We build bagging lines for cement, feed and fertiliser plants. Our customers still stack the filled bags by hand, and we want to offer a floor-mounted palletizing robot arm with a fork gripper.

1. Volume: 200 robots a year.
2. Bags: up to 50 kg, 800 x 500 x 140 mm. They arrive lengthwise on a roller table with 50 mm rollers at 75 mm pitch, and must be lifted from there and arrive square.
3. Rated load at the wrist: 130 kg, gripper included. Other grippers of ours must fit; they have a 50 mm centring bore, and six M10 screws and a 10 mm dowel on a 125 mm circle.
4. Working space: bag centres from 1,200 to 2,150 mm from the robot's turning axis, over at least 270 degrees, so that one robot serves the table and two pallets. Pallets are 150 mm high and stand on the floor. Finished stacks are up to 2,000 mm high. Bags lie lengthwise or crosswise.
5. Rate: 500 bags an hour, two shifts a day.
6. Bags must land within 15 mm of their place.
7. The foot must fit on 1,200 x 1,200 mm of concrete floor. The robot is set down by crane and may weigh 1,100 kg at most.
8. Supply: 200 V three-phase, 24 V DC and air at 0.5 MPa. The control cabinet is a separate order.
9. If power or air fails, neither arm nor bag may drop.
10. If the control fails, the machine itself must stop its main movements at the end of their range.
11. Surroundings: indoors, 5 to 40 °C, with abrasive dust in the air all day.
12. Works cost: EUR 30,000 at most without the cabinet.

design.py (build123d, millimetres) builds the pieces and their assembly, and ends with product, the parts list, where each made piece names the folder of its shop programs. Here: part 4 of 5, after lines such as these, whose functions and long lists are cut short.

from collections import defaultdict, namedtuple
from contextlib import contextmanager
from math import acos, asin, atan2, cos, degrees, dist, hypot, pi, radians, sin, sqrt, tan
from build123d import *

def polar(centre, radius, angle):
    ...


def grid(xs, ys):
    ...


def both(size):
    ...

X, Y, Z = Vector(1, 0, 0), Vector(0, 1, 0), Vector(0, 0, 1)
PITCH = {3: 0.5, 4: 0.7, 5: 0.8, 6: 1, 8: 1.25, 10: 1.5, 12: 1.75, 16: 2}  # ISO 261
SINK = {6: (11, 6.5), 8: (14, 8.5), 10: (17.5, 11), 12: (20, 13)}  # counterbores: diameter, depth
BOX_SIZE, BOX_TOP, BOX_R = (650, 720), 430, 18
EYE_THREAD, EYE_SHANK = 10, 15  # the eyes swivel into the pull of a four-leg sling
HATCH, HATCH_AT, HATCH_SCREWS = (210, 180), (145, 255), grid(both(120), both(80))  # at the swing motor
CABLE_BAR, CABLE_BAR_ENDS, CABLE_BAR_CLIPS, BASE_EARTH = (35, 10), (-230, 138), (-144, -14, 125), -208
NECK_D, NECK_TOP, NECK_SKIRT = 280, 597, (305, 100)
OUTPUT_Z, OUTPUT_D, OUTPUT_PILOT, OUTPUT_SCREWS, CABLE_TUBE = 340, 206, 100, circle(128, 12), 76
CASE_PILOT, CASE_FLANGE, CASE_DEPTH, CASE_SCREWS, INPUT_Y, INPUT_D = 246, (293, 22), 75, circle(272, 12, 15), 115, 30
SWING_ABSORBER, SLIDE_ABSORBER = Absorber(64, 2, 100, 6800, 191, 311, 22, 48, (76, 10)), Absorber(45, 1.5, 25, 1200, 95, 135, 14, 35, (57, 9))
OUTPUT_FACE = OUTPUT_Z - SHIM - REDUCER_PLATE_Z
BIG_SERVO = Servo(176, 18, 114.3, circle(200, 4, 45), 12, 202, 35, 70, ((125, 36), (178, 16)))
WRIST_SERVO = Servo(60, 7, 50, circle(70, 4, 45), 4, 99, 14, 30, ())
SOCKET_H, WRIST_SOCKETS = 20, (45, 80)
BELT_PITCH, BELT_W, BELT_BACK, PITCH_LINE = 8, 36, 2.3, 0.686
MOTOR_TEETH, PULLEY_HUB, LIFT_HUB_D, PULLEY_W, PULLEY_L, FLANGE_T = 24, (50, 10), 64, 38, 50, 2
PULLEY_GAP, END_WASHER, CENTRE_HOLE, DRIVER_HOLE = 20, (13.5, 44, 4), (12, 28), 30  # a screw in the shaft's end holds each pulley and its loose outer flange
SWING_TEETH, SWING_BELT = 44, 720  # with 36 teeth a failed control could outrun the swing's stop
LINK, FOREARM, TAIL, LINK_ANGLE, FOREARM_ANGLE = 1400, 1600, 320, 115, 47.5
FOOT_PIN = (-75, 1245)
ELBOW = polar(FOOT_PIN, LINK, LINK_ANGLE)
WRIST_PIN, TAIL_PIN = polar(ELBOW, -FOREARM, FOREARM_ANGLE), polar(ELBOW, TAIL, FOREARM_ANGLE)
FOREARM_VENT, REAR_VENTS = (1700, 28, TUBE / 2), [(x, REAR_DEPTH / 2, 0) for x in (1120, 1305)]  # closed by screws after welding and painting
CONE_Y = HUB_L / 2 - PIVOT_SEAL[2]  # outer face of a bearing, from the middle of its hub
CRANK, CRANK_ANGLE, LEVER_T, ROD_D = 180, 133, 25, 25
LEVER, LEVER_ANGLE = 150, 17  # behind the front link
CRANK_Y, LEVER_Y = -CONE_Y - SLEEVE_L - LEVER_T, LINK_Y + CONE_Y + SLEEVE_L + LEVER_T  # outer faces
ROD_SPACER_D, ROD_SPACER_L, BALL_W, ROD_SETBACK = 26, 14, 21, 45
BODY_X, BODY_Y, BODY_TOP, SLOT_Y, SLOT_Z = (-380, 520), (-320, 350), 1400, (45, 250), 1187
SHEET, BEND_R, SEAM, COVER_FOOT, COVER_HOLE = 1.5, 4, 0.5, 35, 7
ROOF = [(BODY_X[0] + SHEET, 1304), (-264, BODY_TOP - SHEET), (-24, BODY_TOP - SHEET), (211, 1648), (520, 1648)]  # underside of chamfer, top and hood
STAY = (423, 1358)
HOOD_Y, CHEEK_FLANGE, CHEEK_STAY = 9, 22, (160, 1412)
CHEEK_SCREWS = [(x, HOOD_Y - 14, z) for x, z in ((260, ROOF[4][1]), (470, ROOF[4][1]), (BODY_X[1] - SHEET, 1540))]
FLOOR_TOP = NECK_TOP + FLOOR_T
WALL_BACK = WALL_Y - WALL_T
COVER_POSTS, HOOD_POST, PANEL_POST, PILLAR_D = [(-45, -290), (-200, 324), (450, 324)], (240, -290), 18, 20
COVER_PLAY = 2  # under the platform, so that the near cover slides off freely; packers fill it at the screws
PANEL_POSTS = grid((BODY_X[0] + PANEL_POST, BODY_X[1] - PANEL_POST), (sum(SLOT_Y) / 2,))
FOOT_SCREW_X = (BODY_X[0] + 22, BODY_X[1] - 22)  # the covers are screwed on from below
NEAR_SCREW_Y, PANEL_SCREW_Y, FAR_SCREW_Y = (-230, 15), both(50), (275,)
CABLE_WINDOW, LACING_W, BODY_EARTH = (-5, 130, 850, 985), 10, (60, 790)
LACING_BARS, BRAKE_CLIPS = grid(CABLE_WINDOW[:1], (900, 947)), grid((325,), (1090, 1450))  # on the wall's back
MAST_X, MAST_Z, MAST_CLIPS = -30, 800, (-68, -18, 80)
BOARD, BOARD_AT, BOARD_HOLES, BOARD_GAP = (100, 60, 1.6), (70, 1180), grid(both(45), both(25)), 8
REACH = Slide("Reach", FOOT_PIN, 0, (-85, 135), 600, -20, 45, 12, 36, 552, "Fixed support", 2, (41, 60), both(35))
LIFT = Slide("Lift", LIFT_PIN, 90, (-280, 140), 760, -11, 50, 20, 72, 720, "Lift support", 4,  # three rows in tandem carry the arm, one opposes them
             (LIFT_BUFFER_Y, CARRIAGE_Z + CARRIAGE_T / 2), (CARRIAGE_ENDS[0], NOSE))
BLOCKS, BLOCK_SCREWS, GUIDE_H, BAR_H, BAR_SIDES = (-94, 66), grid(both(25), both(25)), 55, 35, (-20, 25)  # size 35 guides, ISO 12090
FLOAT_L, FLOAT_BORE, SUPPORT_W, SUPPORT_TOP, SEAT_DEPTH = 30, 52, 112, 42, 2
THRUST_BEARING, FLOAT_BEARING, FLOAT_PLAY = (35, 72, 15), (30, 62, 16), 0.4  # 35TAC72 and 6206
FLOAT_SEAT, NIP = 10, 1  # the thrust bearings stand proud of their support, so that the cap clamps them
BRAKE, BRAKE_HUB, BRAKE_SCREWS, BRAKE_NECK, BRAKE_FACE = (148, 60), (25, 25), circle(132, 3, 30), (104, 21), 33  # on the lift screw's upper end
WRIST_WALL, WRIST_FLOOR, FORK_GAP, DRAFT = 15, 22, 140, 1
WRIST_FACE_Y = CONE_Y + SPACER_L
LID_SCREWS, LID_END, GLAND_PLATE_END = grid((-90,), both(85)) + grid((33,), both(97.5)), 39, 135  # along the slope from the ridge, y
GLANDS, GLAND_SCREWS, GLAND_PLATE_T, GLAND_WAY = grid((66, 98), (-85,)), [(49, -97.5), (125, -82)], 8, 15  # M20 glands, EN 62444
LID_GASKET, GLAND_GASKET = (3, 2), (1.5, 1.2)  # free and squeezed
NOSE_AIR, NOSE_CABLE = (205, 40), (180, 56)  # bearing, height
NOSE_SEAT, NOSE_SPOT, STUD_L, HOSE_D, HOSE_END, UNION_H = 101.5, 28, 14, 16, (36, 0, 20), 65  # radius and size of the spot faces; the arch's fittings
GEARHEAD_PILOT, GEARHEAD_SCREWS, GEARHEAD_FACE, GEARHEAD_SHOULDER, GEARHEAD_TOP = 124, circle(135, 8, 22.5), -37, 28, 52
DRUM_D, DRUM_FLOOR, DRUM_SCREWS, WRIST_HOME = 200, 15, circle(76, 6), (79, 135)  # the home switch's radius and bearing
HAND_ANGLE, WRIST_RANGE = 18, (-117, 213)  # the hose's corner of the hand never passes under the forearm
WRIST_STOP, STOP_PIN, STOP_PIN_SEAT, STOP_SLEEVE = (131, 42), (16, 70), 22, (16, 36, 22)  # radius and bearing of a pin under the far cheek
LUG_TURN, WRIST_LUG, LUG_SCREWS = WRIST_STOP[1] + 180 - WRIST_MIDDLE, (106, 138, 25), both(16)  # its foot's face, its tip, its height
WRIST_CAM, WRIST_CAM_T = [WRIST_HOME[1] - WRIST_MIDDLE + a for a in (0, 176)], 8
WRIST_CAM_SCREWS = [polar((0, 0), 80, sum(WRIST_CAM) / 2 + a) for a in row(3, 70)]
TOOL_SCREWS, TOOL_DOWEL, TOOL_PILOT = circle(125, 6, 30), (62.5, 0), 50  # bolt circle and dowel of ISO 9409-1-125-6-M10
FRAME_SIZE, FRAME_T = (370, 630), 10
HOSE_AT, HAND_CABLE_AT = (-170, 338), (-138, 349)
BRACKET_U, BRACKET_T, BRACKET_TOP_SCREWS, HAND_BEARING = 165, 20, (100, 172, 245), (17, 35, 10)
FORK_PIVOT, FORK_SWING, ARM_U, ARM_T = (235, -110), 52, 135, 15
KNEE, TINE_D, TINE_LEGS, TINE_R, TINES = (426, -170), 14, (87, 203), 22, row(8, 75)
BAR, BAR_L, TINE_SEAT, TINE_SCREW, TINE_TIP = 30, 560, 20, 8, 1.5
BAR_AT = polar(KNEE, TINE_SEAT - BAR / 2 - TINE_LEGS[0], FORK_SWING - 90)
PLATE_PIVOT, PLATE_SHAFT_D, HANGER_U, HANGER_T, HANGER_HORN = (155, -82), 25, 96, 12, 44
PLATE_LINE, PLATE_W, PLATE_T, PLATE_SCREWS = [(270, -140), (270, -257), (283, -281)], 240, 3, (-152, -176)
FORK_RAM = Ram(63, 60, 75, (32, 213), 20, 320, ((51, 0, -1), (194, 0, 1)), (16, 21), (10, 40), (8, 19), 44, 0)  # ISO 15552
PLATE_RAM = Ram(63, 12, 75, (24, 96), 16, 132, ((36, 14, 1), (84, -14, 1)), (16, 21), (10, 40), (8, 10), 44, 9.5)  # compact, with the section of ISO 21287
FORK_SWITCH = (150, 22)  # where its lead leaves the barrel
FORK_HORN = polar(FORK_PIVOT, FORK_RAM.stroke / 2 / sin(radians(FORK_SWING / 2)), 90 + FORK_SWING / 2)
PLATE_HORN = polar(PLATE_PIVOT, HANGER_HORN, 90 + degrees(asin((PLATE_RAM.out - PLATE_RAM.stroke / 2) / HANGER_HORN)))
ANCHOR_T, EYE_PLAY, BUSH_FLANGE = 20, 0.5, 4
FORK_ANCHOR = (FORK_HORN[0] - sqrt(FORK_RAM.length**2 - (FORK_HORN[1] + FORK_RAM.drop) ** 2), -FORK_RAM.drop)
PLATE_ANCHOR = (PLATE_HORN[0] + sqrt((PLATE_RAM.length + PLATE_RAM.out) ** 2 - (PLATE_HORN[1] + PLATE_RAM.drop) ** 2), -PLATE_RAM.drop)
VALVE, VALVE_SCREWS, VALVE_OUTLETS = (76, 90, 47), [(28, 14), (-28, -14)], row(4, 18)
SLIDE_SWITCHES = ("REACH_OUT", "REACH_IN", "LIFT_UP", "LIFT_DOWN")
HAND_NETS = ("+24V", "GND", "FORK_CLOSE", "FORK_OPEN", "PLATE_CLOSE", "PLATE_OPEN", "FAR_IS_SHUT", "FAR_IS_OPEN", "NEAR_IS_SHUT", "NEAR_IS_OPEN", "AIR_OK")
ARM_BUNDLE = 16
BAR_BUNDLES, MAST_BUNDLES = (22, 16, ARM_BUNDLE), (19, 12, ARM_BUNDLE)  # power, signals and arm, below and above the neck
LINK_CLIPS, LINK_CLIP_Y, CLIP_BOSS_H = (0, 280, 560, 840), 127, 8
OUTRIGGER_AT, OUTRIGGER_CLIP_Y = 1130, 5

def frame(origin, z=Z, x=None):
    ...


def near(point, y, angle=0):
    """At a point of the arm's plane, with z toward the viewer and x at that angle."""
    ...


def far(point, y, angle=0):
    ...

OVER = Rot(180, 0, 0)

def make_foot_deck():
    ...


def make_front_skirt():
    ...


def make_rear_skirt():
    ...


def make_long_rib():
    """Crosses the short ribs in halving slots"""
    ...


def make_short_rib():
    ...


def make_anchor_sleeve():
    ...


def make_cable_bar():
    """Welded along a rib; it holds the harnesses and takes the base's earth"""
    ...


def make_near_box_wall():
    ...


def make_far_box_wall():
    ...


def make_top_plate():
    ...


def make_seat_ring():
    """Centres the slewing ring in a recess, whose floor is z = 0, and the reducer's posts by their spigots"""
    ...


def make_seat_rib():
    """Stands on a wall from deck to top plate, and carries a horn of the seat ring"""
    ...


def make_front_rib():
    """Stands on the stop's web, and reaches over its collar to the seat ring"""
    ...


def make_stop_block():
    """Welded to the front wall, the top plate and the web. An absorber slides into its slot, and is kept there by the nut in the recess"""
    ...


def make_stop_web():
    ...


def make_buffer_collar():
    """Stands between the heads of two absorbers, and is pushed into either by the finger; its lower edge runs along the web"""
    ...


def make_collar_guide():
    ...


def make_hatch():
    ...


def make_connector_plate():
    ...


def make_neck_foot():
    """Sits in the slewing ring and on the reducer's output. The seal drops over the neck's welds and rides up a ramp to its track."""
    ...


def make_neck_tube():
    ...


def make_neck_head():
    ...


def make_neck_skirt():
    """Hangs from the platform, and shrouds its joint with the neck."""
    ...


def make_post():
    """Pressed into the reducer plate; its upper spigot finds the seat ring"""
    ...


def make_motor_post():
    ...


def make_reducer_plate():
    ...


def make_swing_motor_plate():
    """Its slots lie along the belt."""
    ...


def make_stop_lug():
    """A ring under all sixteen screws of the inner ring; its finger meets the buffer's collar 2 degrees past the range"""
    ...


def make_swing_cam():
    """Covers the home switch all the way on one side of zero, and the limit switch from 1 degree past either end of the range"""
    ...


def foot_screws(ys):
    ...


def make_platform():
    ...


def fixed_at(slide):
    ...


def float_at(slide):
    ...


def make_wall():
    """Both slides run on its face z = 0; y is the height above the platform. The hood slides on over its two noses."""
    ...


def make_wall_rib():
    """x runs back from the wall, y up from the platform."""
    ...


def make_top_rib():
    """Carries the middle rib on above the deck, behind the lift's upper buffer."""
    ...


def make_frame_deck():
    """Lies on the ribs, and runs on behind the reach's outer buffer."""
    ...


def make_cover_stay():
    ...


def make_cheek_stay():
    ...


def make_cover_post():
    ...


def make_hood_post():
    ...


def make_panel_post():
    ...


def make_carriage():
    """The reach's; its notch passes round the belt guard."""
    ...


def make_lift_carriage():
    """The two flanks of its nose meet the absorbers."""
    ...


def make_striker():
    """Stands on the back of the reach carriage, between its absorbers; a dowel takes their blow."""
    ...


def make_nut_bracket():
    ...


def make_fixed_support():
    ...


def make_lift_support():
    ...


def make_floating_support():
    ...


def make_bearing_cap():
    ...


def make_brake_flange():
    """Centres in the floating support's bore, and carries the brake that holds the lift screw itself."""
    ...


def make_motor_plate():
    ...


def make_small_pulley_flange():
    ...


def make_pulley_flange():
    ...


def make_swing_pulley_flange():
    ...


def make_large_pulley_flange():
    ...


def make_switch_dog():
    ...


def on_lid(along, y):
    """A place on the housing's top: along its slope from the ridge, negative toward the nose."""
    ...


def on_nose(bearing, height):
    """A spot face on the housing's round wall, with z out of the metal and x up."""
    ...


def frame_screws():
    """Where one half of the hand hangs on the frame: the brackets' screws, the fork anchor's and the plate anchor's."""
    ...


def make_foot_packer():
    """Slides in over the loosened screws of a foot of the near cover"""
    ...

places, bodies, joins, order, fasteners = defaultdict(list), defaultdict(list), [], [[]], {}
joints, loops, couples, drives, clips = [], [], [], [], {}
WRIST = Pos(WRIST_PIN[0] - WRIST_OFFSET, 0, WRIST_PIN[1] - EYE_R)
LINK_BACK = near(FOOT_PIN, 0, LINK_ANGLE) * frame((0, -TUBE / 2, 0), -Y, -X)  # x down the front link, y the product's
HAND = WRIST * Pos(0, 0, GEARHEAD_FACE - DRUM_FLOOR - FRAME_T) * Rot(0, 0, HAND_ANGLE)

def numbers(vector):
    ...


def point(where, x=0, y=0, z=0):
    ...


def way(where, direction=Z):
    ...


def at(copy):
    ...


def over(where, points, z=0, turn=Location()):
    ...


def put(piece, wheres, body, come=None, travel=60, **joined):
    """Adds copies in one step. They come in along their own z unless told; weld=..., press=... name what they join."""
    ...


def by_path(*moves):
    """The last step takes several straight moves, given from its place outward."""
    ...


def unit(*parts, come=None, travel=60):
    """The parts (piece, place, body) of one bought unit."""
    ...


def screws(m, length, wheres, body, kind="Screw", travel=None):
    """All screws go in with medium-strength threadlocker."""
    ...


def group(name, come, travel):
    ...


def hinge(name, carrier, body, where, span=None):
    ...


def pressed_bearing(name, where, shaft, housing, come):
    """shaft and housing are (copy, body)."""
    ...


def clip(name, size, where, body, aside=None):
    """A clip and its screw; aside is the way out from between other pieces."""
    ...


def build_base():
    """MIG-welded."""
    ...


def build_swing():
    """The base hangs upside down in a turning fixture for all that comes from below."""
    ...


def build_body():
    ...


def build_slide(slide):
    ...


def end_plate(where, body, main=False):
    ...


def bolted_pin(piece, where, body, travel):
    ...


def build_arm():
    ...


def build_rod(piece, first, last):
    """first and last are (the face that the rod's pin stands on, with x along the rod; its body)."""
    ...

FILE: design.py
def build_wrist():
    motor, drum = WRIST * Pos(0, 0, GEARHEAD_TOP) * Rot(0, 0, 90) * OVER, HAND * Pos(0, 0, FRAME_T)
    with group("wrist", -X, 250):
        housing = put("Wrist housing", WRIST, "wrist")
        put("Air bulkhead", WRIST * on_nose(*NOSE_AIR), "wrist", travel=20)
        put("Air elbow", WRIST * on_nose(*NOSE_AIR) * Pos(0, 0, -STUD_L) * OVER * Rot(0, 0, 40), "wrist", travel=20)
        put("Hand socket", WRIST * on_nose(*NOSE_CABLE), "wrist")
        tip = WRIST * Pos(*polar((0, 0), *WRIST_STOP), STOP_PIN_SEAT - STOP_PIN[1])
        pin = put("Stop pin", tip, "wrist", -Z, press=housing)
        put("Wrist buffer", tip, "wrist", -Z, glue=pin)
        put("Gland gasket", WRIST * on_lid(0, 0), "wrist")
        plate = put("Gland plate", WRIST * on_lid(0, 0) * Pos(0, 0, GLAND_GASKET[1]), "wrist")
        screws(4, 20, over(at(plate), GLAND_SCREWS, GLAND_PLATE_T), "wrist")
        put("Wrist switch", WRIST * Pos(*polar((0, 0), *WRIST_HOME), GEARHEAD_FACE + WRIST_CAM_T + 1), "wrist", travel=250)
        put("Switch nut M8", WRIST * Pos(*polar((0, 0), *WRIST_HOME), WRIST_FLOOR), "wrist", travel=250)
        with group("wrist drive", -Z, 200):
            _, output, pinion = unit(("Gearhead case", WRIST, "wrist"), ("Gearhead output", WRIST * Rot(0, 0, HAND_ANGLE), "hand"), ("Gearhead input", WRIST, "wrist rotor"))
            servo = unit(("Wrist motor", motor, "wrist"), ("Wrist rotor", motor, "wrist rotor"), come=Z)
            joins.append([pinion, servo[1], "clamp"])
            screws(4, 16, over(motor, WRIST_SERVO.holes, -WRIST_SERVO.flange_t, OVER), "wrist")
        screws(6, 40, over(WRIST, GEARHEAD_SCREWS, -20, OVER), "wrist")
        with group("tool flange", -Z, 80):
            flange = put("Tool flange", drum, "hand")
            put("Dowel 10x24", drum * Pos(*TOOL_DOWEL, DRUM_FLOOR - 1) * OVER, "hand", press=flange)
            put("Wrist cam", drum * Pos(0, 0, DRUM_FLOOR), "hand")
            screws(6, 16, over(drum, WRIST_CAM_SCREWS, SINK[6][1], OVER), "hand")
            lug = drum * Rot(0, 0, LUG_TURN)
            put("Wrist lug", lug, "hand", way(lug, X))
            screws(8, 25, [lug * frame((WRIST_LUG[0], y, DRUM_FLOOR / 2), X) for y in LUG_SCREWS], "hand")
        screws(8, 20, over(drum, DRUM_SCREWS, SINK[8][1], OVER), "hand")
    bolted_pin("Wrist pin", near(WRIST_PIN, WRIST_FACE_Y), "wrist", 240)
    put("Long sleeve", near(WRIST_PIN, -CONE_Y), "wrist")
    end_plate(near(WRIST_PIN, -WRIST_FACE_Y), "wrist")
    build_rod("Lower rod", (far(polar(FOOT_PIN, LEVER, LEVER_ANGLE), LEVER_Y, LINK_ANGLE), "reach carriage"),
              (far(polar(ELBOW, LEVER, LEVER_ANGLE), LEVER_Y, LINK_ANGLE + 180), "bell crank"))
    build_rod("Upper rod", (near(polar(ELBOW, CRANK, CRANK_ANGLE), CRANK_Y, FOREARM_ANGLE + 180), "bell crank"),
              (near(polar(WRIST_PIN, CRANK, CRANK_ANGLE), CRANK_Y, FOREARM_ANGLE), "wrist"))
    hinge("wrist", "wrist", "hand", WRIST, list(WRIST_RANGE))
    hinge("wrist rotor", "wrist", "wrist rotor", motor * OVER)
    couples.append({"follows": "wrist rotor", "drive": "wrist", "ratio": 105, "between": [pinion, output], "unit": True})
    # 1.27 Nm (3.8 peak) x 105 x 0.8; 3,000 rpm
    drives.append({"joint": "wrist", "by": servo, "rated": 105, "peak": 315, "speed": 170, "brake": False})


def pin_eye(ram, face, body):
    put("Fork bush", face, body, travel=40)
    screws(*ram.screw, face * Pos(0, 0, ram.eye[1] + EYE_PLAY + BUSH_FLANGE), body)


def build_ram(name, ram, body, half, u, out, anchor, horn):
    """An air cylinder from its anchor under the frame to a horn whose face lies at u; out is along the pins, toward that horn."""
    section = lambda spot, shift, z, x=Y: half * frame((u + out * shift, *spot), z, x)
    put(f"{name} anchor", section((anchor[0], 0), 0, out * X, out * Y), "hand", -Z, 200)
    screws(ram.foot[0], 25, over(half, [(u + out * ANCHOR_T / 2, anchor[0] + v) for v in both(ram.foot[1])], FRAME_T), "hand", "Button screw")
    here = section(anchor, -(ram.eye[1] + EYE_PLAY) / 2, out * X, Vector(0, horn[0] - anchor[0], horn[1] - anchor[1]))
    parts = unit((f"{name} cylinder", here, f"{body} barrel"), (f"{name} piston rod", here * Pos(ram.out, 0), f"{body} rod"), come=-Z, travel=100)
    pin_eye(ram, section(anchor, 0, -out * X), "hand")
    hinge(f"{body} barrel", "hand", f"{body} barrel", here)
    joints.append({"name": body, "type": "slide", "on": f"{body} barrel", "moves": f"{body} rod", "at": point(here, ram.body[1]), "axis": numbers(way(here, X)), "range": [-ram.out, ram.stroke - ram.out]})
    loops.append({"between": [f"{body} rod", body], "at": point(here, ram.length + ram.out), "axis": numbers(way(here))})
    pull, push = (round(0.5 * pi * (ram.bore**2 - rod**2) / 4 * 0.9, -1) for rod in (ram.rod, 0))  # 0.5 MPa, less friction
    drives.append({"joint": body, "by": parts, "rated": pull, "peak": push, "speed": 150, "brake": False})
    return ram, section(horn, 0, -out * X), body


def build_fork(name, half):
    body, section = f"{name} fork", lambda u, spot: half * frame((u, *spot), X)
    down = Vector(0, *polar((0, 0), 1, FORK_SWING - 90))
    bar = half * frame((0, *BAR_AT), down, X)
    with group(body, -Z, 200):
        put("Tine bar", bar, body)
        put("Tine", over(bar, grid(TINES, (0,)), BAR / 2 - TINE_SEAT), body)
        screws(6, 20, [bar * frame((u, -BAR / 2, BAR / 2 - TINE_SEAT + TINE_SCREW), -Y) for u in TINES], body, "Button screw")
        for side in both(1):
            arm = put("Fork arm", section(side * (ARM_U + ARM_T / 2) - ARM_T / 2, FORK_PIVOT), body, -way(bar))
            screws(8, 45, bar * Pos(side * (ARM_U + ARM_T / 2), 0, BAR / 2), body)
            put("Trunnion", half * frame((side * ARM_U, *FORK_PIVOT), side * X), body, press=arm)
    hinge(f"{name} fork pivot", "hand", body, section(0, FORK_PIVOT))


def build_side_plate(name, half):
    body, section = f"{name} plate", lambda u, spot: half * frame((u, *spot), X)
    with group(body, -Z, 200):
        shaft = put("Plate shaft", section(0, PLATE_PIVOT), body)
        for side in both(1):
            hanger = section(side * (HANGER_U + HANGER_T / 2) - HANGER_T / 2, PLATE_PIVOT)
            put("Hanger", hanger, body, side * way(hanger), 100)
            put("Spring pin", hanger * frame((20, 0, HANGER_T / 2), -X), body, press=shaft)
        put("Side plate", section(0, (0, 0)), body, way(half, -Y))
        screws(5, 16, [half * frame((u, PLATE_LINE[0][0] - PLATE_T, z), -Y) for z, u in grid(PLATE_SCREWS, both(HANGER_U + HANGER_T / 2))], body, "Button screw")
    hinge(f"{name} plate pivot", "hand", body, section(0, PLATE_PIVOT))


def build_hand():
    halves = (("far", HAND), ("near", HAND * Rot(0, 0, 180)))
    with group("hand", -Z, 100):
        put("Hand frame", HAND, "hand")
        horns = [build_ram("Fork", FORK_RAM, f"{name} fork", half, ARM_U, 1, FORK_ANCHOR, FORK_HORN) for name, half in halves]
        horns += [build_ram("Plate", PLATE_RAM, f"{name} plate", half, -HANGER_U, -1, PLATE_ANCHOR, PLATE_HORN) for name, half in halves]
        for k, (name, half) in enumerate(halves):
            with group(f"{name} half", -Z, 100):
                build_side_plate(name, half)
                build_fork(name, half)
                for n, (piece, side) in enumerate((("Left bracket", -1), ("Right bracket", 1))):
                    with group(f"{name} {piece.lower()}", side * way(half, X), 150):
                        bracket = put(piece, half * frame((side * BRACKET_U, 0, 0), X), "hand")
                        for spot, shaft in ((PLATE_PIVOT, (f"Plate shaft-{k + 1}", f"{name} plate")), (FORK_PIVOT, (f"Trunnion-{2 * k + n + 1}", f"{name} fork"))):
                            pressed_bearing("Hand bearing", half * frame((side * BRACKET_U, *spot), side * X), shaft, (bracket, "hand"), -side * way(half, X))
            screws(8, 25, over(half, frame_screws()[0], FRAME_T), "hand", "Button screw")  # low heads pass under the forearm
        for horn in horns:
            pin_eye(*horn)
        put("Valve block", HAND, "hand", -Z, 350)
        screws(5, 55, over(HAND, VALVE_SCREWS, -VALVE[2], OVER), "hand")
        put("Air union", HAND * Pos(*HOSE_AT, FRAME_T), "hand")
        put("Air elbow", HAND * Pos(*HOSE_AT, FRAME_T - STUD_L) * Rot(0, 0, 90) * OVER, "hand", travel=30)
        put("Hand gland", HAND * Pos(*HAND_CABLE_AT, FRAME_T), "hand")
    screws(10, 25, over(HAND, TOOL_SCREWS, 0, OVER), "hand")


def build_electrics():
    board = near(BOARD_AT, WALL_BACK)
    put("Board spacer", over(board, BOARD_HOLES), "body", travel=200)
    put("Junction board", board * Pos(0, 0, BOARD_GAP), "body", travel=200)
    screws(4, 16, over(board, BOARD_HOLES, BOARD_GAP + BOARD[2]), "body")
    for k, spot in enumerate(BRAKE_CLIPS):
        clip(f"brake{k}", 6, near(spot, WALL_BACK, 90), "body")
    for name, below, above, bar_y, mast_y in zip(("power", "signal", "arm"), BAR_BUNDLES, MAST_BUNDLES, CABLE_BAR_CLIPS, MAST_CLIPS):
        clip(f"{name} bar", below, at("Cable bar-1") * Pos(0, bar_y) * OVER, "base")
        clip(f"{name} mast", above, at("Cable mast-1") * Pos(0, mast_y), "body", Y)
    for k, x in enumerate(LINK_CLIPS):
        clip(f"link{k}", ARM_BUNDLE, LINK_BACK * Pos(-x, LINK_CLIP_Y, CLIP_BOSS_H) * Rot(0, 0, 180), "front link", way(LINK_BACK, X) * (1 + x / 400))
    clip("link4", ARM_BUNDLE, LINK_BACK * Pos(-OUTRIGGER_AT, OUTRIGGER_CLIP_Y, CLIP_BOSS_H) * Rot(0, 0, 230), "front link")
    put("Gland M20", over(at("Gland plate-1"), GLANDS, GLAND_PLATE_T), "wrist", travel=30)


def build_covers():
    origin = Location()
    for piece in ("Lid gasket", "Wrist lid"):
        put(piece, WRIST, "wrist")
        by_path(way(on_lid(0, 0)) * 10, 60 * Z)
    for spot in LID_SCREWS:
        screws(4, 12, WRIST * on_lid(*spot) * Pos(0, 0, LID_GASKET[1] + SHEET), "wrist", "Button screw")
    screws(6, 12, at("Forearm-1") * Pos(FOREARM_VENT), "forearm", "Button screw")
    hatch = far(HATCH_AT, BOX_SIZE[1] / 2)
    put("Hatch", hatch, "base", travel=250)
    screws(6, 12, over(hatch, HATCH_SCREWS, SHEET), "base", "Button screw")
    put("Cover post", over(origin, COVER_POSTS, FLOOR_TOP), "body", travel=700)
    put("Hood post", Pos(*HOOD_POST, FLOOR_TOP), "body", travel=700)
    put("Panel post", over(origin, PANEL_POSTS, FLOOR_TOP), "body", travel=30)
    screws(10, 30, over(origin, [*COVER_POSTS, HOOD_POST, *PANEL_POSTS], NECK_TOP, OVER), "body", "Button screw")
    for x, turn in zip(BODY_X, (0, 180)):
        here = Pos(x, sum(SLOT_Y) / 2, NECK_TOP) * Rot(0, 0, turn)
        put("Slot panel", here, "body", way(here, -X))
        screws(6, 12, over(here, grid((FOOT_SCREW_X[0] - BODY_X[0],), PANEL_SCREW_Y), -SHEET, OVER), "body", "Button screw")
    screws(6, 12, over(origin, PANEL_POSTS, SLOT_Z), "body", "Button screw")
    with group("near cover", -Y, 420):  # TIG-welded at the corners and ground flush
        cover = put("Near cover", origin, "body")
        put("Hood", origin, "body", travel=400, weld=cover)
    with group("hood cheek", Y, 30):
        cheek = put("Hood cheek", origin, "body")
        for screw, out in zip(CHEEK_SCREWS, (Z, Z, X)):
            put("Weld nut", frame(Vector(screw) - out * SHEET, -out), "body", weld=cheek)
    by_path((CHEEK_FLANGE + 1) * Y, 300 * Z)
    for screw, out in zip(CHEEK_SCREWS, (Z, Z, X)):
        screws(5, 10, frame(Vector(screw) + out * SHEET, out), "body", "Button screw")
    screws(6, 12, far(CHEEK_STAY, HOOD_Y), "body", "Button screw")
    with group("far cover", Y, 150):
        cover = put("Far cover", origin, "body")
        put("Far top", origin, "body", travel=150, weld=cover)
    for x, turn in zip(FOOT_SCREW_X, (0, 180)):
        here = Pos(x, 0, NECK_TOP) * Rot(0, turn, 0) * Pos(0, 0, COVER_PLAY * turn / 180)
        put("Foot packer", here, "body", way(here, X), 40)
    feet = over(origin, foot_screws(NEAR_SCREW_Y), NECK_TOP - COVER_PLAY - SHEET, OVER) + over(origin, foot_screws(FAR_SCREW_Y), NECK_TOP - SHEET, OVER)
    screws(6, 12, feet, "body", "Button screw")
    screws(6, 12, [*over(origin, COVER_POSTS, BODY_TOP), Pos(*HOOD_POST, ROOF[4][1] + SHEET)], "body", "Button screw")
    screws(6, 12, near(STAY, BODY_Y[0]), "body", "Button screw")


def copies(piece, shape):
    return [shape.moved(where) for where in places[piece]]


# ---------------------------------------------------------------- wiring
# The controller, its four amplifiers and the safety relay that drops their power stand in a cabinet of their own.
#   200 V three-phase, an amplifier each: swing, reach and lift 21 A (power socket); wrist 2.4 A (arm socket)
#   24 V, from the brake relays: 1.3 A to each big motor, and 1.9 A to the lift screw's own brake; all close without power
#   5 V and serial data, from each amplifier: one screened cable to each encoder, 0.2 A, its screen on a pin at both ends (signal and arm sockets)
#   24 V, controller inputs: home switches of swing and wrist; both ends of each fork, and the air's pressure, by the hand cable
#   24 V, the safety relay's inputs, past the control: the swing's limit switch directly, the slides' four through the junction board, fused 0.5 A
#     All five are normally closed and give 24 V while the axis is in range: a broken lead, a pulled plug or a blown fuse stops it.
#   24 V, controller outputs: four valve coils of 0.04 A, by the hand cable; the valves keep their state without power
#   Earth: each motor by its own core, base and body by a stud in each weldment; all but the wrist's (arm socket) come from the power socket, as thick as its phases
#   Air at 0.5 MPa: inlet, arm, wrist bulkhead, arch, hand union, non-return valve, valve block, four cylinders
# In the neck the wires and cables hang loose, without a sleeve, so that each takes the swing's twist by itself.
def end(copy, by, where, **more):
    return {"on": copy, "by": by, "at": point(where), "out": numbers(way(where)), **more}


def panel_end(socket, amps):
    return end("Connector plate-1", "heavy-duty", at(socket) * Pos(0, 0, -16) * OVER, drawn=socket, amps=amps, fitted_in_place=True, keyed="coding pins")


def motor_ends(number, by):
    """One socket of each big motor; the swing's plugs are angled."""
    mouth = frame((BIG_SERVO.flange / 2 + SOCKET_H, 0, -BIG_SERVO.sockets[number][0]), X)
    motors = (("swing", "Swing motor-1", {"exit": [[0, 0, -1], [0, 1, 0]][number]}), ("reach", "Slide motor-1", {}), ("lift", "Slide motor-2", {}))
    return {axis: end(copy, by, at(copy) * mouth, fitted_in_place=True, keyed="coded insert", **more) for axis, copy, more in motors}


def laced(number):
    x, z = LACING_BARS[number]
    return {"tie": f"Lacing bar-{number + 1}", "at": [x + (LACING_W + MAST_BUNDLES[number]) / 2, WALL_BACK - 20, z], "along": [0, -1, 0]}


def glanded(copy):
    return {"by": copy, "at": point(at(copy), z=10), "along": numbers(way(at(copy)))}


def elbow_end(elbow):
    return end(elbow, "fitting", at(elbow) * frame((24, 0, 16), X))


def motor_wires(axis, module):
    """Phases and earth on a module of their own, the brake on two pins of the fourth."""
    cores = [(f"{axis.upper()}_{net}", 4 * module + k + 1, f"6 mm2 {colour}", 21) for k, (net, colour) in enumerate(zip("UVW", ("red", "white", "black")))]
    cores += [("PE", 4 * module + 4, "6 mm2 green-yellow", 0)]
    cores += [(f"{axis.upper()}_BRAKE{pole}", 2 * module + k + 13, f"0.75 mm2 {colour}", 1.3) for k, (pole, colour) in enumerate(zip("+-", ("brown", "blue")))]
    return [[net, f"panel.{pin}", f"{axis}.{k + 1}", size + " flex 600 V", amps] for k, (net, pin, size, amps) in enumerate(cores)]


def cable(kind, d, start, first, to, nets, amps, pins=None):
    colours = ("brown", "blue", "black", "white", "grey", "pink", "red", "violet", "orange", "green", "yellow")
    cores = [[net, str(first + k), str(pins[k] if pins else k + 1), "green-yellow" if net == "PE" else colours[k], amps] for k, net in enumerate(nets)]
    return {"kind": kind, "d": d, "from": start, "to": to, "cores": cores}


def encoder_cable(axis, first, to):
    nets = [f"{axis.upper()}_{net}" for net in ("E5V", "E0V", "PS+", "PS-", "SCREEN")]
    return cable("5x0.25 screened robot cable", 5.2, "panel", first, to, nets, 0.2)  # two pairs and the screen's drain wire


def switch_cable(start, first, to, signal, supply="+24V", output=4):
    """A switch's output is on pin 4 if it is normally open, and on pin 2 if normally closed (IEC 60947-5-2)."""
    return cable("3x0.25 robot cable", 4, start, first, to, [supply, "GND", signal], 0.02, (1, 3, output))


def switch_end(copy):
    return end(copy, "M12 4", at(copy) * Pos(0, 0, 55), keyed="labelled")


def hose(d, start, to):
    return {"kind": {6: "black PU hose 6x4", 8: "black PU hose 8x5", HOSE_D: "black PU hose 16x11"}[d], "d": d, "from": start, "to": to}


def power_harness():
    return {
        "name": "Power", "after": clips["arm mast"]["by"],
        "ends": {"panel": panel_end("Power socket-1", 40), **motor_ends(0, "M40 6"),
                 "brake": end("Lift brake-1", "M12 4", at("Lift brake-1") * frame((0, BRAKE[0] / 2 + 12, BRAKE[1] - 20), Y)),
                 "base_earth": end("Earth stud-1", "ring M6", at("Earth stud-1") * frame((0, 0, 0), X), row=[0, 0, -1]),
                 "body_earth": end("Earth stud-2", "ring M6", at("Earth stud-2") * frame((0, 0, 0), Y), row=[0, -1, 0])},
        "holds": {"bar": clips["power bar"], "mast": clips["power mast"], "window": laced(0), **{f"brake{k}": clips[f"brake{k}"] for k in range(len(BRAKE_CLIPS))}},
        "runs": [["panel", 130, "bar", 1045, [170, -120, 80], [50, -35, 100], [8, -14, 200], [8, -14, 400], [-5, -20, 620], "mast"],
                 ["panel", 125, [365, -195, 85], "base_earth"],
                 {"via": ["bar", 685, [225, -100, 130], [200, 30, 125], [150, 170, 80], [70, 245, 130], "swing"], "cover": "braid"},
                 {"via": ["mast", 175, [-10, -75, 875], "window"], "cover": "braid"},
                 {"via": ["window", 325, [0, -225, 875], [-70, -225, 845], [-150, -225, 860], "reach"], "cover": "braid"},
                 {"via": ["window", 220, [70, -215, 910], "lift"], "cover": "braid"},
                 {"via": ["window", 470, [50, -215, 960], [150, -225, 1000], [250, -215, 1005], "brake0", 405, [345, -190, 1282], "brake1", 240, [330, -230, 1540], "brake"], "cover": "sleeve"},
                 ["window", 175, [35, -195, 865], "body_earth"]],
        "wires": [*motor_wires("swing", 0), *motor_wires("reach", 1), *motor_wires("lift", 2),
                  ["SCREW_BRAKE+", "panel.19", "brake.1", "0.75 mm2 brown flex 600 V", 1.9], ["SCREW_BRAKE-", "panel.20", "brake.3", "0.75 mm2 blue flex 600 V", 1.9],
                  ["PE", "panel.21", "base_earth.1", "6 mm2 green-yellow flex"], ["PE", "panel.22", "body_earth.1", "6 mm2 green-yellow flex"]],
    }


def signal_harness():
    return {
        "name": "Signals", "after": clips["arm mast"]["by"],
        "ends": {"panel": panel_end("Panel socket-1", 10), **motor_ends(1, "M17 8"), "home": switch_end("Home switch-1"), "limit": switch_end("Swing limit switch-1"),
                 "board": {"board": "Junction board-1", "ref": "J1"}},
        "holds": {"bar": clips["signal bar"], "mast": clips["signal mast"], "window": laced(1)},
        "runs": [["panel", 130, "bar", 1000, [170, -15, 80], [60, 0, 100], [12, 12, 200], [12, 12, 400], [-5, 5, 620], "mast", 250, [-15, -40, 905], [3, -100, 943], "window"],
                 ["bar", 235, [190, -15, 130], "home"], ["bar", 215, [205, -15, 140], "limit"],
                 ["bar", 775, [215, 10, 110], [110, 130, 90], [20, 250, 140], [40, 320, 260], [80, 335, 350], "swing"],
                 ["window", 225, [-10, -215, 935], [-70, -222, 905], "reach"], ["window", 260, [85, -215, 960], "lift"],
                 ["window", 320, [50, -225, 1030], [85, -200, 1140], "board"]],
        "cables": [encoder_cable("swing", 1, "swing"), encoder_cable("reach", 6, "reach"), encoder_cable("lift", 11, "lift"),
                   switch_cable("panel", 16, "home", "SWING_HOME"), switch_cable("panel", 19, "limit", "SWING_LIMIT", output=2),
                   cable("6x0.25 robot cable", 5.6, "panel", 22, "board", ["+24V", "GND", *SLIDE_SWITCHES], 0.1)],
    }


def switch_harnesses():
    ways = [[450, [-175, -245, 1325], [-60, -235, 1350], [20, -225, 1300]], [235, [85, -235, 1300], [60, -230, 1235]],
            [530, [215, -230, 838], [150, -262, 950], [105, -230, 1150]], [330, [215, -225, 1320], [130, -230, 1310], [105, -225, 1240]]]
    return [{"name": net.replace("_", " ").capitalize() + " switch", "after": f"Limit switch-{k + 1}",
             "ends": {"board": {"board": "Junction board-1", "ref": f"J{k + 2}", "after": "Cable clip 16-2", "keyed": "labelled"},
                      "switch": switch_end(f"Limit switch-{k + 1}")},
             "runs": [["switch", *ways[k], "board"]], "cables": [switch_cable("board", 1, "switch", net, "+24V_SW", 2)]} for k, net in enumerate(SLIDE_SWITCHES)]


def arm_harness():
    rod = near(polar(ELBOW, CRANK, CRANK_ANGLE), CRANK_Y - ROD_SPACER_L - BALL_W / 2, FOREARM_ANGLE)
    ties = {f"tie{k}": {"tie": "Upper rod-1", "at": point(rod, -x, (ROD_D + ARM_BUNDLE) / 2), "along": numbers(way(rod, X))} for k, x in enumerate((260, 620, 980, 1330))}
    plug = lambda back: at("Wrist motor-1") * frame((WRIST_SERVO.flange / 2 + 8, -13, -back), -Y)
    wrist = lambda *p: point(WRIST, *p)
    return {
        "name": "Arm", "after": "Gland M20-2",
        "ends": {"panel": panel_end("Panel socket-2", 10), "air": end("Air inlet-1", "fitting", at("Air inlet-1") * Pos(0, 0, -22) * OVER),
                 "wrist_power": end("Wrist motor-1", "Mini-Fit 2x2", plug(WRIST_SOCKETS[0]), row=[0, 0, 1], fitted_in_place=True),
                 "wrist_encoder": end("Wrist motor-1", "Micro-Fit 2x3", plug(WRIST_SOCKETS[1]), row=[0, 0, 1], fitted_in_place=True),
                 "home": end("Wrist switch-1", "M8 4", at("Wrist switch-1") * Pos(0, 0, 70), fitted_in_place=True),
                 "elbow": elbow_end("Air elbow-1"),
                 "nose": end("Wrist housing-1", "M12 12", at("Hand socket-1") * Pos(0, 0, -STUD_L) * OVER, drawn="Hand socket-1", fitted_in_place=True)},
        "holds": {"bar": clips["arm bar"], "mast": clips["arm mast"], **{f"link{k}": clips[f"link{k}"] for k in range(5)}, **ties,
                  "gland1": glanded("Gland M20-1"), "gland2": glanded("Gland M20-2")},
        "runs": [["panel", 130, "bar"], ["air", 145, "bar"], ["bar", 1080, [170, 70, 65], [30, 10, 85], [-14, 2, 200], [-14, 2, 400], [-15, 35, 610], "mast"],
                 {"via": ["mast", 555, [10, 115, 1050], point(at(clips["link0"]["by"]), -90, 18, 12),
                          "link0", 281, "link1", 281, "link2", 281, "link3", 320, "link4", 800, [-555, -125, 2385], [-680, -180, 2425], [-830, -180, 2490],
                          point(rod, -190, 16, 14), "tie0", 361, "tie1", 361, "tie2", 351, "tie3"], "cover": "grey braid"},
                 ["tie3", 325, point(rod, -1450, 10, -40), "gland1"], ["tie3", 350, point(rod, -1450, -10, -40), "gland2"],
                 ["gland2", 325, wrist(62, -84, 115), wrist(25, -62, 112), wrist(-45, -42, 102), wrist(-70, 5, 98), "wrist_power"],
                 ["gland2", 315, wrist(62, -84, 120), wrist(25, -62, 121), wrist(-45, -42, 124), wrist(-68, 5, 128), "wrist_encoder"],
                 ["gland1", 345, wrist(50, -76, 142), wrist(41, -30, 135), wrist(38, 45, 142), wrist(-15, 70, 140), "home"],
                 ["gland1", 215, wrist(50, -77, 135), wrist(15, -55, 95), "elbow"],
                 ["gland2", 280, wrist(62, -84, 110), wrist(25, -62, 104), wrist(-36, -36, 92), wrist(-62, 0, 62), "nose"]],
        "cables": [cable("4x0.5 robot cable 600 V", 5.8, "panel", 1, "wrist_power", ["WRIST_U", "WRIST_V", "WRIST_W", "PE"], 2.4), encoder_cable("wrist", 15, "wrist_encoder"),
                   switch_cable("panel", 20, "home", "WRIST_HOME"), cable("12x0.14 robot cable", 5.8, "panel", 23, "nose", HAND_NETS, 0.1), hose(8, "air", "elbow")],
    }


def arch_harness():
    """The thick hose stands in the sleeves of its two fittings, and carries the hand's cable; both come off at the wrist's nose."""
    wrist, hand, bulkhead, union = (lambda *p: point(WRIST, *p)), (lambda *p: point(HAND, *p)), at("Air bulkhead-1") * frame(HOSE_END, X), at("Air union-1") * Pos(0, 0, UNION_H)
    return {
        "name": "Arch", "after": "Gland M20-2",
        "ends": {"bulkhead": end("Air bulkhead-1", "fitting", bulkhead), "union": end("Air union-1", "fitting", union),
                 "nose": end("Hand socket-1", "M12 12", at("Hand socket-1") * Pos(0, 0, 14)),
                 "valves": end("Valve block-1", "M12 12", HAND * frame((20, VALVE[1] / 2 + 12, -24), Y), fitted_in_place=True, keyed="a socket, where the other is a plug")},
        "holds": {"rise": {"at": point(bulkhead, z=90), "along": [0, 0, 1]}, "fall": {"at": point(union, z=90), "along": [0, 0, 1]},
                  "ear": glanded("Hand gland-1"), "bridge": {"tie": "Hand frame-1", "at": hand(-25, 312, -3.1), "along": numbers(way(HAND, X))}},
        "runs": [["bulkhead", 90, "rise"], ["nose", 170, wrist(-180, -15, 95), "rise"],
                 {"via": ["rise", 1080, wrist(-125, -35, 330), wrist(-155, 5, 450), wrist(-235, 90, 550), wrist(-300, 220, 480), hand(-190, 385, 300), "fall"], "cover": "ties"},
                 ["fall", 90, "union"], ["fall", 155, "ear", 200, hand(-118, 348, -48), hand(-75, 328, -22), "bridge", 250, hand(22, 250, -16), "valves"]],
        "cables": [cable("12x0.14 robot cable", 5.8, "nose", 1, "valves", HAND_NETS, 0.1), hose(HOSE_D, "bulkhead", "union")],
    }


def fork_switches():
    lead = frame((*FORK_SWITCH, -FORK_RAM.size / 2 - 3), X)
    return [{"name": f"{name} fork switch", "after": "Gland M20-2",
             "ends": {"switch": end(f"Fork cylinder-{k + 1}", "mould", at(f"Fork cylinder-{k + 1}") * lead),
                      "valves": end("Valve block-1", "M8 4", half * frame((0, VALVE[1] / 2 + 6, -36), Y), keyed="each lead reaches only its own socket")},
             "runs": [["switch", 170, point(half, 62, 85, -50), point(half, 30, 115, -42), "valves"]],
             "cables": [cable("4x0.14 robot cable", 3.5, "switch", 1, "valves", ["+24V", "GND", f"{name.upper()}_IS_SHUT", f"{name.upper()}_IS_OPEN"], 0.02, (1, 3, 4, 2))]}
            for k, (name, half) in enumerate((("Far", HAND), ("Near", HAND * Rot(0, 0, 180))))]


def hand_hoses():
    def line(name, d, first, last, length, *points):
        return {"name": name, "after": "Hand gland-1", "ends": {"a": first, "b": last}, "runs": [["a", length, *points, "b"]], "cables": [hose(d, "a", "b")]}

    lines = [line("Hand supply", 8, elbow_end("Air elbow-2"),
                  end("Valve block-1", "fitting", HAND * frame((-20, VALVE[1] / 2 + 12, -24), Y)), 685, *[point(HAND, u, v, -18) for u, v in ((-165, 450), (-95, 500), (-25, 430))])]
    for k, (name, half) in enumerate((("Far", HAND), ("Near", HAND * Rot(0, 0, 180)))):
        routes = [("Fork", FORK_RAM, 0, (3, -1), 130, [(55, -105, -50)]), ("Fork", FORK_RAM, 1, (3, 1), 145, [(55, 125, -48)]),
                  ("Plate", PLATE_RAM, 0, (2, 1), 220, [(-10, 165, -40)]), ("Plate", PLATE_RAM, 1, (1, 1), 165, [])]
        for what, ram, port, (outlet, side), length, points in routes:
            barrel, (x, y, out) = f"{what} cylinder-{k + 1}", ram.ports[port]
            lines.append(line(f"{name} {what.lower()} hose {'AB'[port]}", 6,
                              end("Valve block-1", "fitting", half * frame((VALVE_OUTLETS[outlet], side * 48, -VALVE[2] - 7), side * Y)),
                              end(barrel, "fitting", at(barrel) * frame((x + out * 18, y, -ram.size / 2 - 10), out * X)), length, *[point(half, *p) for p in points]))
    return lines


def harnesses():
    return [power_harness(), signal_harness(), *switch_harnesses(), arm_harness(), arch_harness(), *fork_switches(), *hand_hoses()]


# ---------------------------------------------------------------- parts list
S235, S355, DC01, C45 = "mild steel S235", "structural steel S355", "steel DC01", "steel C45"
CRMO, ALLOY, STAINLESS = "alloy steel 42CrMo4", "aluminium 6061-T6", "stainless steel 304"
WHITE, BLUE, NAVY, RED, BLACK = "#e8e4e0 paint", "#2b2682 paint", "#211c55 paint", "#b51f2a paint", "#262024 paint"
ZINC, BLACKENED, RUBBER, URETHANE = "zinc steel", "blackened steel", "black rubber", "#d9a520 plastic"

BIG_MOTOR = "AC servo motor 200 V 4 kW, 19 Nm, with 24 V brake and 20-bit encoder"
WRIST_MOTOR = "AC servo motor 200 V 400 W, 1.27 Nm, with 20-bit encoder"
SWING_REDUCER = "hollow cycloidal reducer 69:1, 1,470 Nm, 3,675 to start and stop, with pulley input"
GEARHEAD = "cycloidal reducer 105:1, 167 Nm, sealed, with output bearings and motor clamp"
SLEWING_RING = "crossed-roller bearing RU297UU"
PULLEY = "steel timing pulley HTD 8M, {} teeth, for a belt {} wide, with one flange, bore {} H7 with keyway"
BELT = "toothed belt HTD 8M {}, {} wide, with carbon cord, 2,900 N permitted pull"
LIFT_BRAKE = "spring-applied holding brake 64 Nm, 24 V 45 W, bore 25 with keyway"
REACH_GUIDE, LIFT_GUIDE = (f"linear guide size 35, rail {slide.rail} with two blocks, double seals, scrapers and lubricators" for slide in (REACH, LIFT))
REACH_SCREW, LIFT_SCREW = (f"ball screw {slide.screw}x{slide.lead} with flanged nut, wipers and lubricator" for slide in (REACH, LIFT))
ROD_END = "rod end bearing M16, ISO 12240-4"
FORK_CYLINDER = f"air cylinder {FORK_RAM.bore}x{FORK_RAM.stroke} with eyes, an end lock of 1,000 N for the extended rod, throttle elbows and a magnetic switch for both ends, 24 V PNP"
PLATE_CYLINDER = f"compact air cylinder {PLATE_RAM.bore}x{PLATE_RAM.stroke} with eyes and throttle elbows"


def bought(name, grams, finish="steel", **more):
    return {"bought": name, "grams": grams, "finish": finish, **more}


def male(d, start, end, pitch=None):
    return {"male": True, "d": d, "pitch": pitch or PITCH[d], "from": [0, 0, start], "to": [0, 0, end]}


def tapped(d, points, z, depth, pitch=None):
    return [{"male": False, "d": d, "pitch": pitch or PITCH[d], "from": [x, y, z], "to": [x, y, z + depth]} for x, y in points]


def centre_hole(z, inward):
    return tapped(CENTRE_HOLE[0], [(0, 0)], z, inward * CENTRE_HOLE[1])


def pulley(teeth, bore, grams, hub_d=PULLEY_HUB[0]):
    thread = {"male": False, "d": 6, "pitch": 1, "from": [0, hub_d / 2, PULLEY_HUB[1] / 2], "to": [0, bore / 2, PULLEY_HUB[1] / 2]}
    return bought(PULLEY.format(teeth, BELT_W, bore), grams, BLACKENED, threads=[thread])


def absorber(size, grams):
    name = f"hydraulic safety shock absorber M{size.thread}x{size.pitch:g}, stroke {size.stroke}, {size.joules} J, with return spring and positive stop"
    return bought(name, grams, BLACKENED, threads=[male(size.thread, size.length - size.body, size.length, size.pitch)])


def absorber_nut(size, grams):
    return bought(f"slotted lock nut M{size.thread}x{size.pitch:g}", grams, BLACKENED, threads=tapped(size.thread, [(0, 0)], 0, size.nut[1], size.pitch))


def screw_ends(slide):
    wheel, tail = fixed_at(slide) - PULLEY_GAP, float_at(slide) + FLOAT_SEAT + FLOAT_BEARING[2]
    brake = centre_hole(float_at(slide) + FLOAT_L + BRAKE_FACE + BRAKE_HUB[1] - NIP, -1) if slide is LIFT else []
    return [male(THRUST_BEARING[0], wheel, fixed_at(slide) + 3, 1.5), male(FLOAT_BEARING[0], tail - 3, tail + 14, 1.5), *centre_hole(wheel - PULLEY_L + NIP, 1), *brake]


BULKHEAD_THREADS = [male(20, 0, -STUD_L, 1.5), *tapped(12, [(0, 0)], -STUD_L, 11, 1.5)]
MADE = [
    (S235, BLUE, ["Foot deck", "Front skirt", "Rear skirt", "Long rib", "Short rib", "Anchor sleeve", "Cable bar", "Near box wall", "Far box wall",
        "Top plate", "Seat ring", "Seat rib", "Front rib", "Stop web", "Hatch"]),
    (S355, BLUE, ["Stop block"]),
    (S355, NAVY, ["Neck foot", "Neck tube", "Neck head"]),
    (S235, NAVY, ["Neck skirt"]),
    (S235, ZINC, ["Connector plate", "Reducer plate", "Swing motor plate", "Swing cam", "Post", "Motor post", "Motor plate", "Switch dog",
        "Small pulley flange", "Pulley flange", "Swing pulley flange", "Large pulley flange"]),
    (S355, ZINC, ["Bearing cap", "Stop lug", "Buffer collar", "Collar guide"]),
    (ALLOY, "aluminium", ["Cover post", "Hood post", "Panel post", "Cover stay", "Cheek stay", "Foot packer"]),
    (S355, BLACKENED, ["Carriage", "Lift carriage", "Striker", "Nut bracket", "Fixed support", "Lift support", "Floating support", "Brake flange"]),
    (S235, WHITE, ["Platform", "Back plate", "Gusset", "Motor ledge", "Reach bar", "Lift bar", "Cable mast", "Lacing bar", "Wrist lug"]),
    (S355, WHITE, ["Wall", "Wall rib", "Top rib", "Frame deck", "Reach web", "Lift web", "Buffer boss"]),
    (S355, WHITE, ["Front link", "Rear link", "Forearm", "Forearm end", "Forearm lug", "Hub", "Main hub", "Tail boss", "Coupler", "Elbow crank", "Levelling lever",
        "Lower rod", "Cable outrigger", "Clip boss"]),
    (CRMO, BLACKENED, ["Reach axle", "Lift axle", "Coupler pin", "Tail pin", "Wrist pin", "Elbow shaft", "Buffer rod"]),
    (C45, BLACKENED, ["End plate", "Main end plate", "Seal sleeve", "Shoulder sleeve", "Elbow sleeve", "Long sleeve", "Rod spacer", "Trunnion", "Plate shaft", "Fork bush"]),
    ("aluminium A356", WHITE, ["Wrist housing"]),
    (ALLOY, WHITE, ["Tool flange", "Gland plate"]),
    (S235, BLACKENED, ["Tail cap", "Wrist cam"]),
    (ALLOY, BLACK, ["Hand frame", "Fork anchor", "Plate anchor"]),
    (ALLOY, RED, ["Left bracket", "Right bracket", "Fork arm", "Tine bar", "Hanger"]),
    (STAINLESS, "polished stainless steel", ["Upper rod"]),
    (STAINLESS, "dark grey steel", ["Tine"]),
    (STAINLESS, "steel", ["Output shim", "Preload shim"]),
    (S235, "#3a3436 paint", ["Side plate"]),
    (DC01, WHITE, ["Near cover", "Hood", "Hood cheek", "Far cover", "Far top", "Slot panel", "Wrist lid", "Reach guard", "Lift guard", "Guard top"]),
    ("foam", RUBBER, ["Lid gasket"]),
    ("rubber EPDM", RUBBER, ["Gland gasket"]),
    ("FR4", "green plastic", ["Junction board"]),
]
BOUGHT = {
    "Lifting eye": bought(f"swivel eye bolt M{EYE_THREAD}, 500 kg in every direction", 110, BLUE, threads=[male(EYE_THREAD, 0, -EYE_SHANK)]),
    "Neck seal": bought("radial shaft seal 290x320x15", 300, RUBBER, material="rubber NBR"),
    "Slewing inner ring": bought(SLEWING_RING, 9400),
    "Slewing outer ring": bought(SLEWING_RING, 11900),
    "Swing reducer case": bought(SWING_REDUCER, 19000, BLACKENED),
    "Swing reducer output": bought(SWING_REDUCER, 15000, threads=tapped(12, OUTPUT_SCREWS, OUTPUT_FACE, -25)),
    "Swing reducer input": bought(SWING_REDUCER, 800, threads=centre_hole(PULLEY_GAP + PULLEY_L - NIP, -1)),
    "Tube bush": bought("nylon end bush for a 76 bore", 30, "black plastic", material="nylon PA6"),
    "Post washer": bought("hardened washer DIN 6340 17x45x6", 64, ZINC),
    "Swing motor": bought(BIG_MOTOR, 13200, BLACK),
    "Swing rotor": bought(BIG_MOTOR, 5500, threads=centre_hole(BIG_SERVO.shaft_l, -1)),
    "Swing belt": bought(BELT.format(SWING_BELT, BELT_W), 140, RUBBER, material="rubber CR"),
    "Swing buffer": absorber(SWING_ABSORBER, 3700),
    "Buffer nut M64": absorber_nut(SWING_ABSORBER, 100),
    "Home switch": bought("inductive proximity switch M12, 24 V PNP, normally open, 2 mm", 25, threads=[male(12, 0, 45, 1)]),
    "Swing limit switch": bought("inductive proximity switch M12, 24 V PNP, normally closed, 2 mm", 25, threads=[male(12, 0, 45, 1)]),
    "Limit switch": bought("inductive proximity switch M12, 24 V PNP, normally closed, 4 mm", 25, threads=[male(12, 0, 45, 1)]),
    "Wrist switch": bought("inductive proximity switch M8, 24 V PNP, 2 mm", 15, threads=[male(8, 0, 60, 1)]),
    "Switch nut M12": bought("lock nut M12x1", 4, threads=tapped(12, [(0, 0)], 0, 4, 1)),
    "Switch nut M8": bought("lock nut M8x1", 3, threads=tapped(8, [(0, 0)], 0, 4, 1)),
    "Power socket": bought("heavy-duty connector 24B, bulkhead housing with earthed frame, three 4-pole 40 A modules and one 8-pole 16 A, 400 V", 330, "grey paint"),
    "Panel socket": bought("heavy-duty connector 10B, bulkhead housing with a 42-pole 10 A insert, 250 V", 190, "grey paint"),
    "Air inlet": bought("push-in bulkhead union M16, 10 to 8 mm tube", 40, threads=[male(16, 0, -22, 1.5)]),
    "Slide motor": bought(BIG_MOTOR, 13200, BLACK),
    "Slide rotor": bought(BIG_MOTOR, 5500, threads=centre_hole(BIG_SERVO.shaft_l, -1)),
    "Reach rail": bought(REACH_GUIDE, 3780),
    "Reach block": bought(REACH_GUIDE, 1450, threads=tapped(8, BLOCK_SCREWS, GUIDE_H, -12)),
    "Reach screw": bought(REACH_SCREW, 5800, threads=screw_ends(REACH)),
    "Reach nut": bought(REACH_SCREW, 2900),
    "Reach belt": bought(BELT.format(REACH.belt, BELT_W), 105, RUBBER, material="rubber CR"),
    "Lift rail": bought(LIFT_GUIDE, 4790),
    "Lift block": bought(LIFT_GUIDE, 1450, threads=tapped(8, BLOCK_SCREWS, GUIDE_H, -12)),
    "Lift screw": bought(LIFT_SCREW, 10600, threads=screw_ends(LIFT)),
    "Lift nut": bought(LIFT_SCREW, 2900),
    "Lift belt": bought(BELT.format(LIFT.belt, BELT_W), 140, RUBBER, material="rubber CR"),
    "Motor pulley": pulley(MOTOR_TEETH, BIG_SERVO.shaft, 580),
    "Swing pulley": pulley(SWING_TEETH, INPUT_D, 1750),
    "Reach pulley": pulley(REACH.teeth, FLOAT_BEARING[0], 1700),
    "Lift pulley": pulley(LIFT.teeth, FLOAT_BEARING[0], 3950, LIFT_HUB_D),
    "Washer M10": {"bought": "ISO7089 M10"},
    "Washer M12": {"bought": "ISO7089 M12"},
    "End washer": bought("washer ISO 7094 13.5x44x4", 43, ZINC),
    "Lift brake": bought(LIFT_BRAKE, 5900, ZINC),
    "Lift brake hub": bought(LIFT_BRAKE, 600),
    "Thrust bearing inner ring": bought("sealed angular-contact ball bearing 35TAC72", 110),
    "Thrust bearing outer ring": bought("sealed angular-contact ball bearing 35TAC72", 180),
    "Floating bearing inner ring": bought("deep-groove ball bearing 6206-2RS", 70),
    "Floating bearing outer ring": bought("deep-groove ball bearing 6206-2RS", 130),
    "Coupler bearing inner ring": bought("deep-groove ball bearing 6214-2RS", 400),
    "Coupler bearing outer ring": bought("deep-groove ball bearing 6214-2RS", 700),
    "Hand bearing inner ring": bought("deep-groove ball bearing 6003-2RS", 15),
    "Hand bearing outer ring": bought("deep-groove ball bearing 6003-2RS", 25),
    "Slide buffer": absorber(SLIDE_ABSORBER, 1150),
    "Buffer nut M45": absorber_nut(SLIDE_ABSORBER, 60),
    "Lock nut": bought("precision lock nut M35x1.5", 115, BLACKENED, threads=tapped(35, [(0, 0)], 0, 16, 1.5)),
    "Tail nut": bought("precision lock nut M30x1.5", 60, BLACKENED, threads=tapped(30, [(0, 0)], 0, 12, 1.5)),
    "Brake key": bought("parallel key DIN 6885 B 8x7x22", 10),
    "Key 8": bought("parallel key DIN 6885 B 8x7x40", 18),
    "Key 10": bought("parallel key DIN 6885 B 10x8x40", 25),
    "Key 14": bought("parallel key DIN 6885 B 14x9x22", 22),
    "Dowel 10x24": {"bought": "ISO2338 10x24"},
    "Dowel 16x32": bought("hardened dowel ISO 8734 16x32", 50),
    "Taper cone": bought("taper roller bearing 32010", 250),
    "Taper cup": bought("taper roller bearing 32010", 120),
    "Pivot seal": bought("radial shaft seal 60x80x10", 35, RUBBER, material="rubber NBR"),
    "Main cone": bought("taper roller bearing 32914", 330),
    "Main cup": bought("taper roller bearing 32914", 160),
    "Main seal": bought("radial shaft seal 80x100x10", 45, RUBBER, material="rubber NBR"),
    "Grease nipple": bought("grease nipple DIN 71412 A M6", 3, ZINC, threads=[male(6, 0, -5.5)]),
    "Front link plug": bought("ribbed tube plug 130x130", 90, "#dedad6 plastic", material="LDPE"),
    "Rear link plug": bought("ribbed tube plug 150x130", 100, "#dedad6 plastic", material="LDPE"),
    "Rod end": bought(ROD_END, 170, threads=[{"male": True, "d": 16, "pitch": 2, "from": [26, 0, 0], "to": [66, 0, 0]}]),
    "Rod end ball": bought(ROD_END, 50),
    "Rod boot": bought("rubber boot for one face of an M16 rod end", 2, RUBBER, material="rubber NBR"),
    "Rod nut": {"bought": "ISO4035 M16"},
    "Gearhead case": bought(GEARHEAD, 3200, BLACKENED, threads=tapped(4, WRIST_SERVO.holes, GEARHEAD_TOP, -12)),
    "Gearhead output": bought(GEARHEAD, 2300, threads=tapped(8, DRUM_SCREWS, GEARHEAD_FACE, 18)),
    "Gearhead input": bought(GEARHEAD, 180),
    "Wrist motor": bought(WRIST_MOTOR, 900, BLACK),
    "Wrist rotor": bought(WRIST_MOTOR, 300),
    "Air elbow": bought("push-in swivel elbow M12x1.5 with sealing ring, 8 mm tube", 25, "white plastic", threads=[male(12, 0, -8, 1.5)]),
    "Air bulkhead": bought("adjustable bulkhead elbow M20x1.5, M12x1.5 inside, with screwed sleeve for hose 16x11", 110, "white plastic", threads=BULKHEAD_THREADS),
    "Air union": bought("rotary bulkhead union M20x1.5, M12x1.5 inside, with screwed sleeve for hose 16x11", 90, BLACKENED, threads=BULKHEAD_THREADS),
    "Hand socket": bought("panel socket M12, 12 poles, M16x1.5, with O-ring", 20, threads=[male(16, 0, -STUD_L, 1.5)]),
    "Hand gland": bought("split cable gland M20x1.5, 5 to 7 mm", 15, "black plastic", threads=[male(20, 0, -8, 1.5)]),
    "Gland M20": bought("split cable gland M20x1.5 with slit multi-hole insert", 35, threads=[male(20, 0, -8, 1.5)]),
    "Stop pin": bought("hardened dowel ISO 8734 16x70", 110),
    "Wrist buffer": bought("urethane buffer sleeve 16x36x22", 22, URETHANE, material="TPU"),
    "Fork cylinder": bought(FORK_CYLINDER, 2250, "aluminium"),
    "Fork piston rod": bought(FORK_CYLINDER, 780),
    "Plate cylinder": bought(PLATE_CYLINDER, 900, BLACK),
    "Plate piston rod": bought(PLATE_CYLINDER, 400),
    "Spring pin": bought("spring pin ISO 8752 6x40", 5, BLACKENED),
    "Valve block": bought("manifold with non-return valve, pressure switch, two sensor sockets and two 5/2 double-solenoid valves, 24 V 1 W", 580, "#3b45a8 paint"),
    "Earth stud": bought("earthing screw M6x8 with captive serrated lock washer", 6, ZINC, threads=[male(6, 0, -6.5)]),
    "Weld nut": bought("hexagon weld nut DIN 929 M5", 2, WHITE, threads=tapped(5, [(0, 0)], 0, 4), material=S235),
    "Board spacer": bought("nylon spacer 4.3x8x8", 1, "white plastic"),
    "Cable clip 6": bought("cushioned cable clip DIN 3016, 6 mm", 8),
    "Cable clip 12": bought("cushioned cable clip DIN 3016, 12 mm", 10),
    "Cable clip 16": bought("cushioned cable clip DIN 3016, 16 mm", 12),
    "Cable clip 19": bought("cushioned cable clip DIN 3016, 19 mm", 13),
    "Cable clip 22": bought("cushioned cable clip DIN 3016, 22 mm", 15),
}

if __name__ == "__main__":
    build_base()
    build_swing()
    build_body()
    build_slide(REACH)
    build_slide(LIFT)
    build_arm()
    build_wrist()
    build_hand()
    build_electrics()
    build_covers()
    assembly = Compound(children=[
        *copies("Foot deck", make_foot_deck()),  # Foot deck
        *copies("Front skirt", make_front_skirt()),  # Front skirt
        *copies("Rear skirt", make_rear_skirt()),  # Rear skirt
        *copies("Long rib", make_long_rib()),  # Long rib
        *copies("Short rib", make_short_rib()),  # Short rib
        *copies("Anchor sleeve", make_anchor_sleeve()),  # Anchor sleeve
        *copies("Cable bar", make_cable_bar()),  # Cable bar
        *copies("Near box wall", make_near_box_wall()),  # Near box wall
        *copies("Far box wall", make_far_box_wall()),  # Far box wall
        *copies("Top plate", make_top_plate()),  # Top plate
        *copies("Seat ring", make_seat_ring()),  # Seat ring
        *copies("Seat rib", make_seat_rib()),  # Seat rib
        *copies("Front rib", make_front_rib()),  # Front rib
        *copies("Stop block", make_stop_block()),  # Stop block
        *copies("Stop web", make_stop_web()),  # Stop web
        *copies("Hatch", make_hatch()),  # Hatch
        *copies("Neck foot", make_neck_foot()),  # Neck foot
        *copies("Neck tube", make_neck_tube()),  # Neck tube
        *copies("Neck head", make_neck_head()),  # Neck head
        *copies("Neck skirt", make_neck_skirt()),  # Neck skirt
        *copies("Connector plate", make_connector_plate()),  # Connector plate
        *copies("Reducer plate", make_reducer_plate()),  # Reducer plate
        *copies("Swing motor plate", make_swing_motor_plate()),  # Swing motor plate
        *copies("Stop lug", make_stop_lug()),  # Stop lug
        *copies("Swing cam", make_swing_cam()),  # Swing cam
        *copies("Post", make_post()),  # Post
        *copies("Motor post", make_motor_post()),  # Motor post
        *copies("Bearing cap", make_bearing_cap()),  # Bearing cap
        *copies("Motor plate", make_motor_plate()),  # Motor plate
        *copies("Switch dog", make_switch_dog()),  # Switch dog
        *copies("Small pulley flange", make_small_pulley_flange()),  # Small pulley flange
        *copies("Pulley flange", make_pulley_flange()),  # Pulley flange
        *copies("Swing pulley flange", make_swing_pulley_flange()),  # Swing pulley flange
        *copies("Large pulley flange", make_large_pulley_flange()),  # Large pulley flange
        *copies("Cover post", make_cover_post()),  # Cover post
        *copies("Hood post", make_hood_post()),  # Hood post
        *copies("Panel post", make_panel_post()),  # Panel post
        *copies("Cover stay", make_cover_stay()),  # Cover stay
        *copies("Cheek stay", make_cheek_stay()),  # Cheek stay
        *copies("Foot packer", make_foot_packer()),  # Foot packer
        *copies("Carriage", make_carriage()),  # Carriage
        *copies("Lift carriage", make_lift_carriage()),  # Lift carriage
        *copies("Striker", make_striker()),  # Striker
        *copies("Nut bracket", make_nut_bracket()),  # Nut bracket
        *copies("Fixed support", make_fixed_support()),  # Fixed support
        *copies("Lift support", make_lift_support()),  # Lift support
        *copies("Floating support", make_floating_support()),  # Floating support
        *copies("Brake flange", make_brake_flange()),  # Brake flange
        *copies("Buffer collar", make_buffer_collar()),  # Buffer collar
        *copies("Collar guide", make_collar_guide()),  # Collar guide
        *copies("Platform", make_platform()),  # Platform
        *copies("Wall", make_wall()),  # Wall
        *copies("Wall rib", make_wall_rib()),  # Wall rib
        *copies("Top rib", make_top_rib()),  # Top rib
        *copies("Frame deck", make_frame_deck()),  # Frame deck
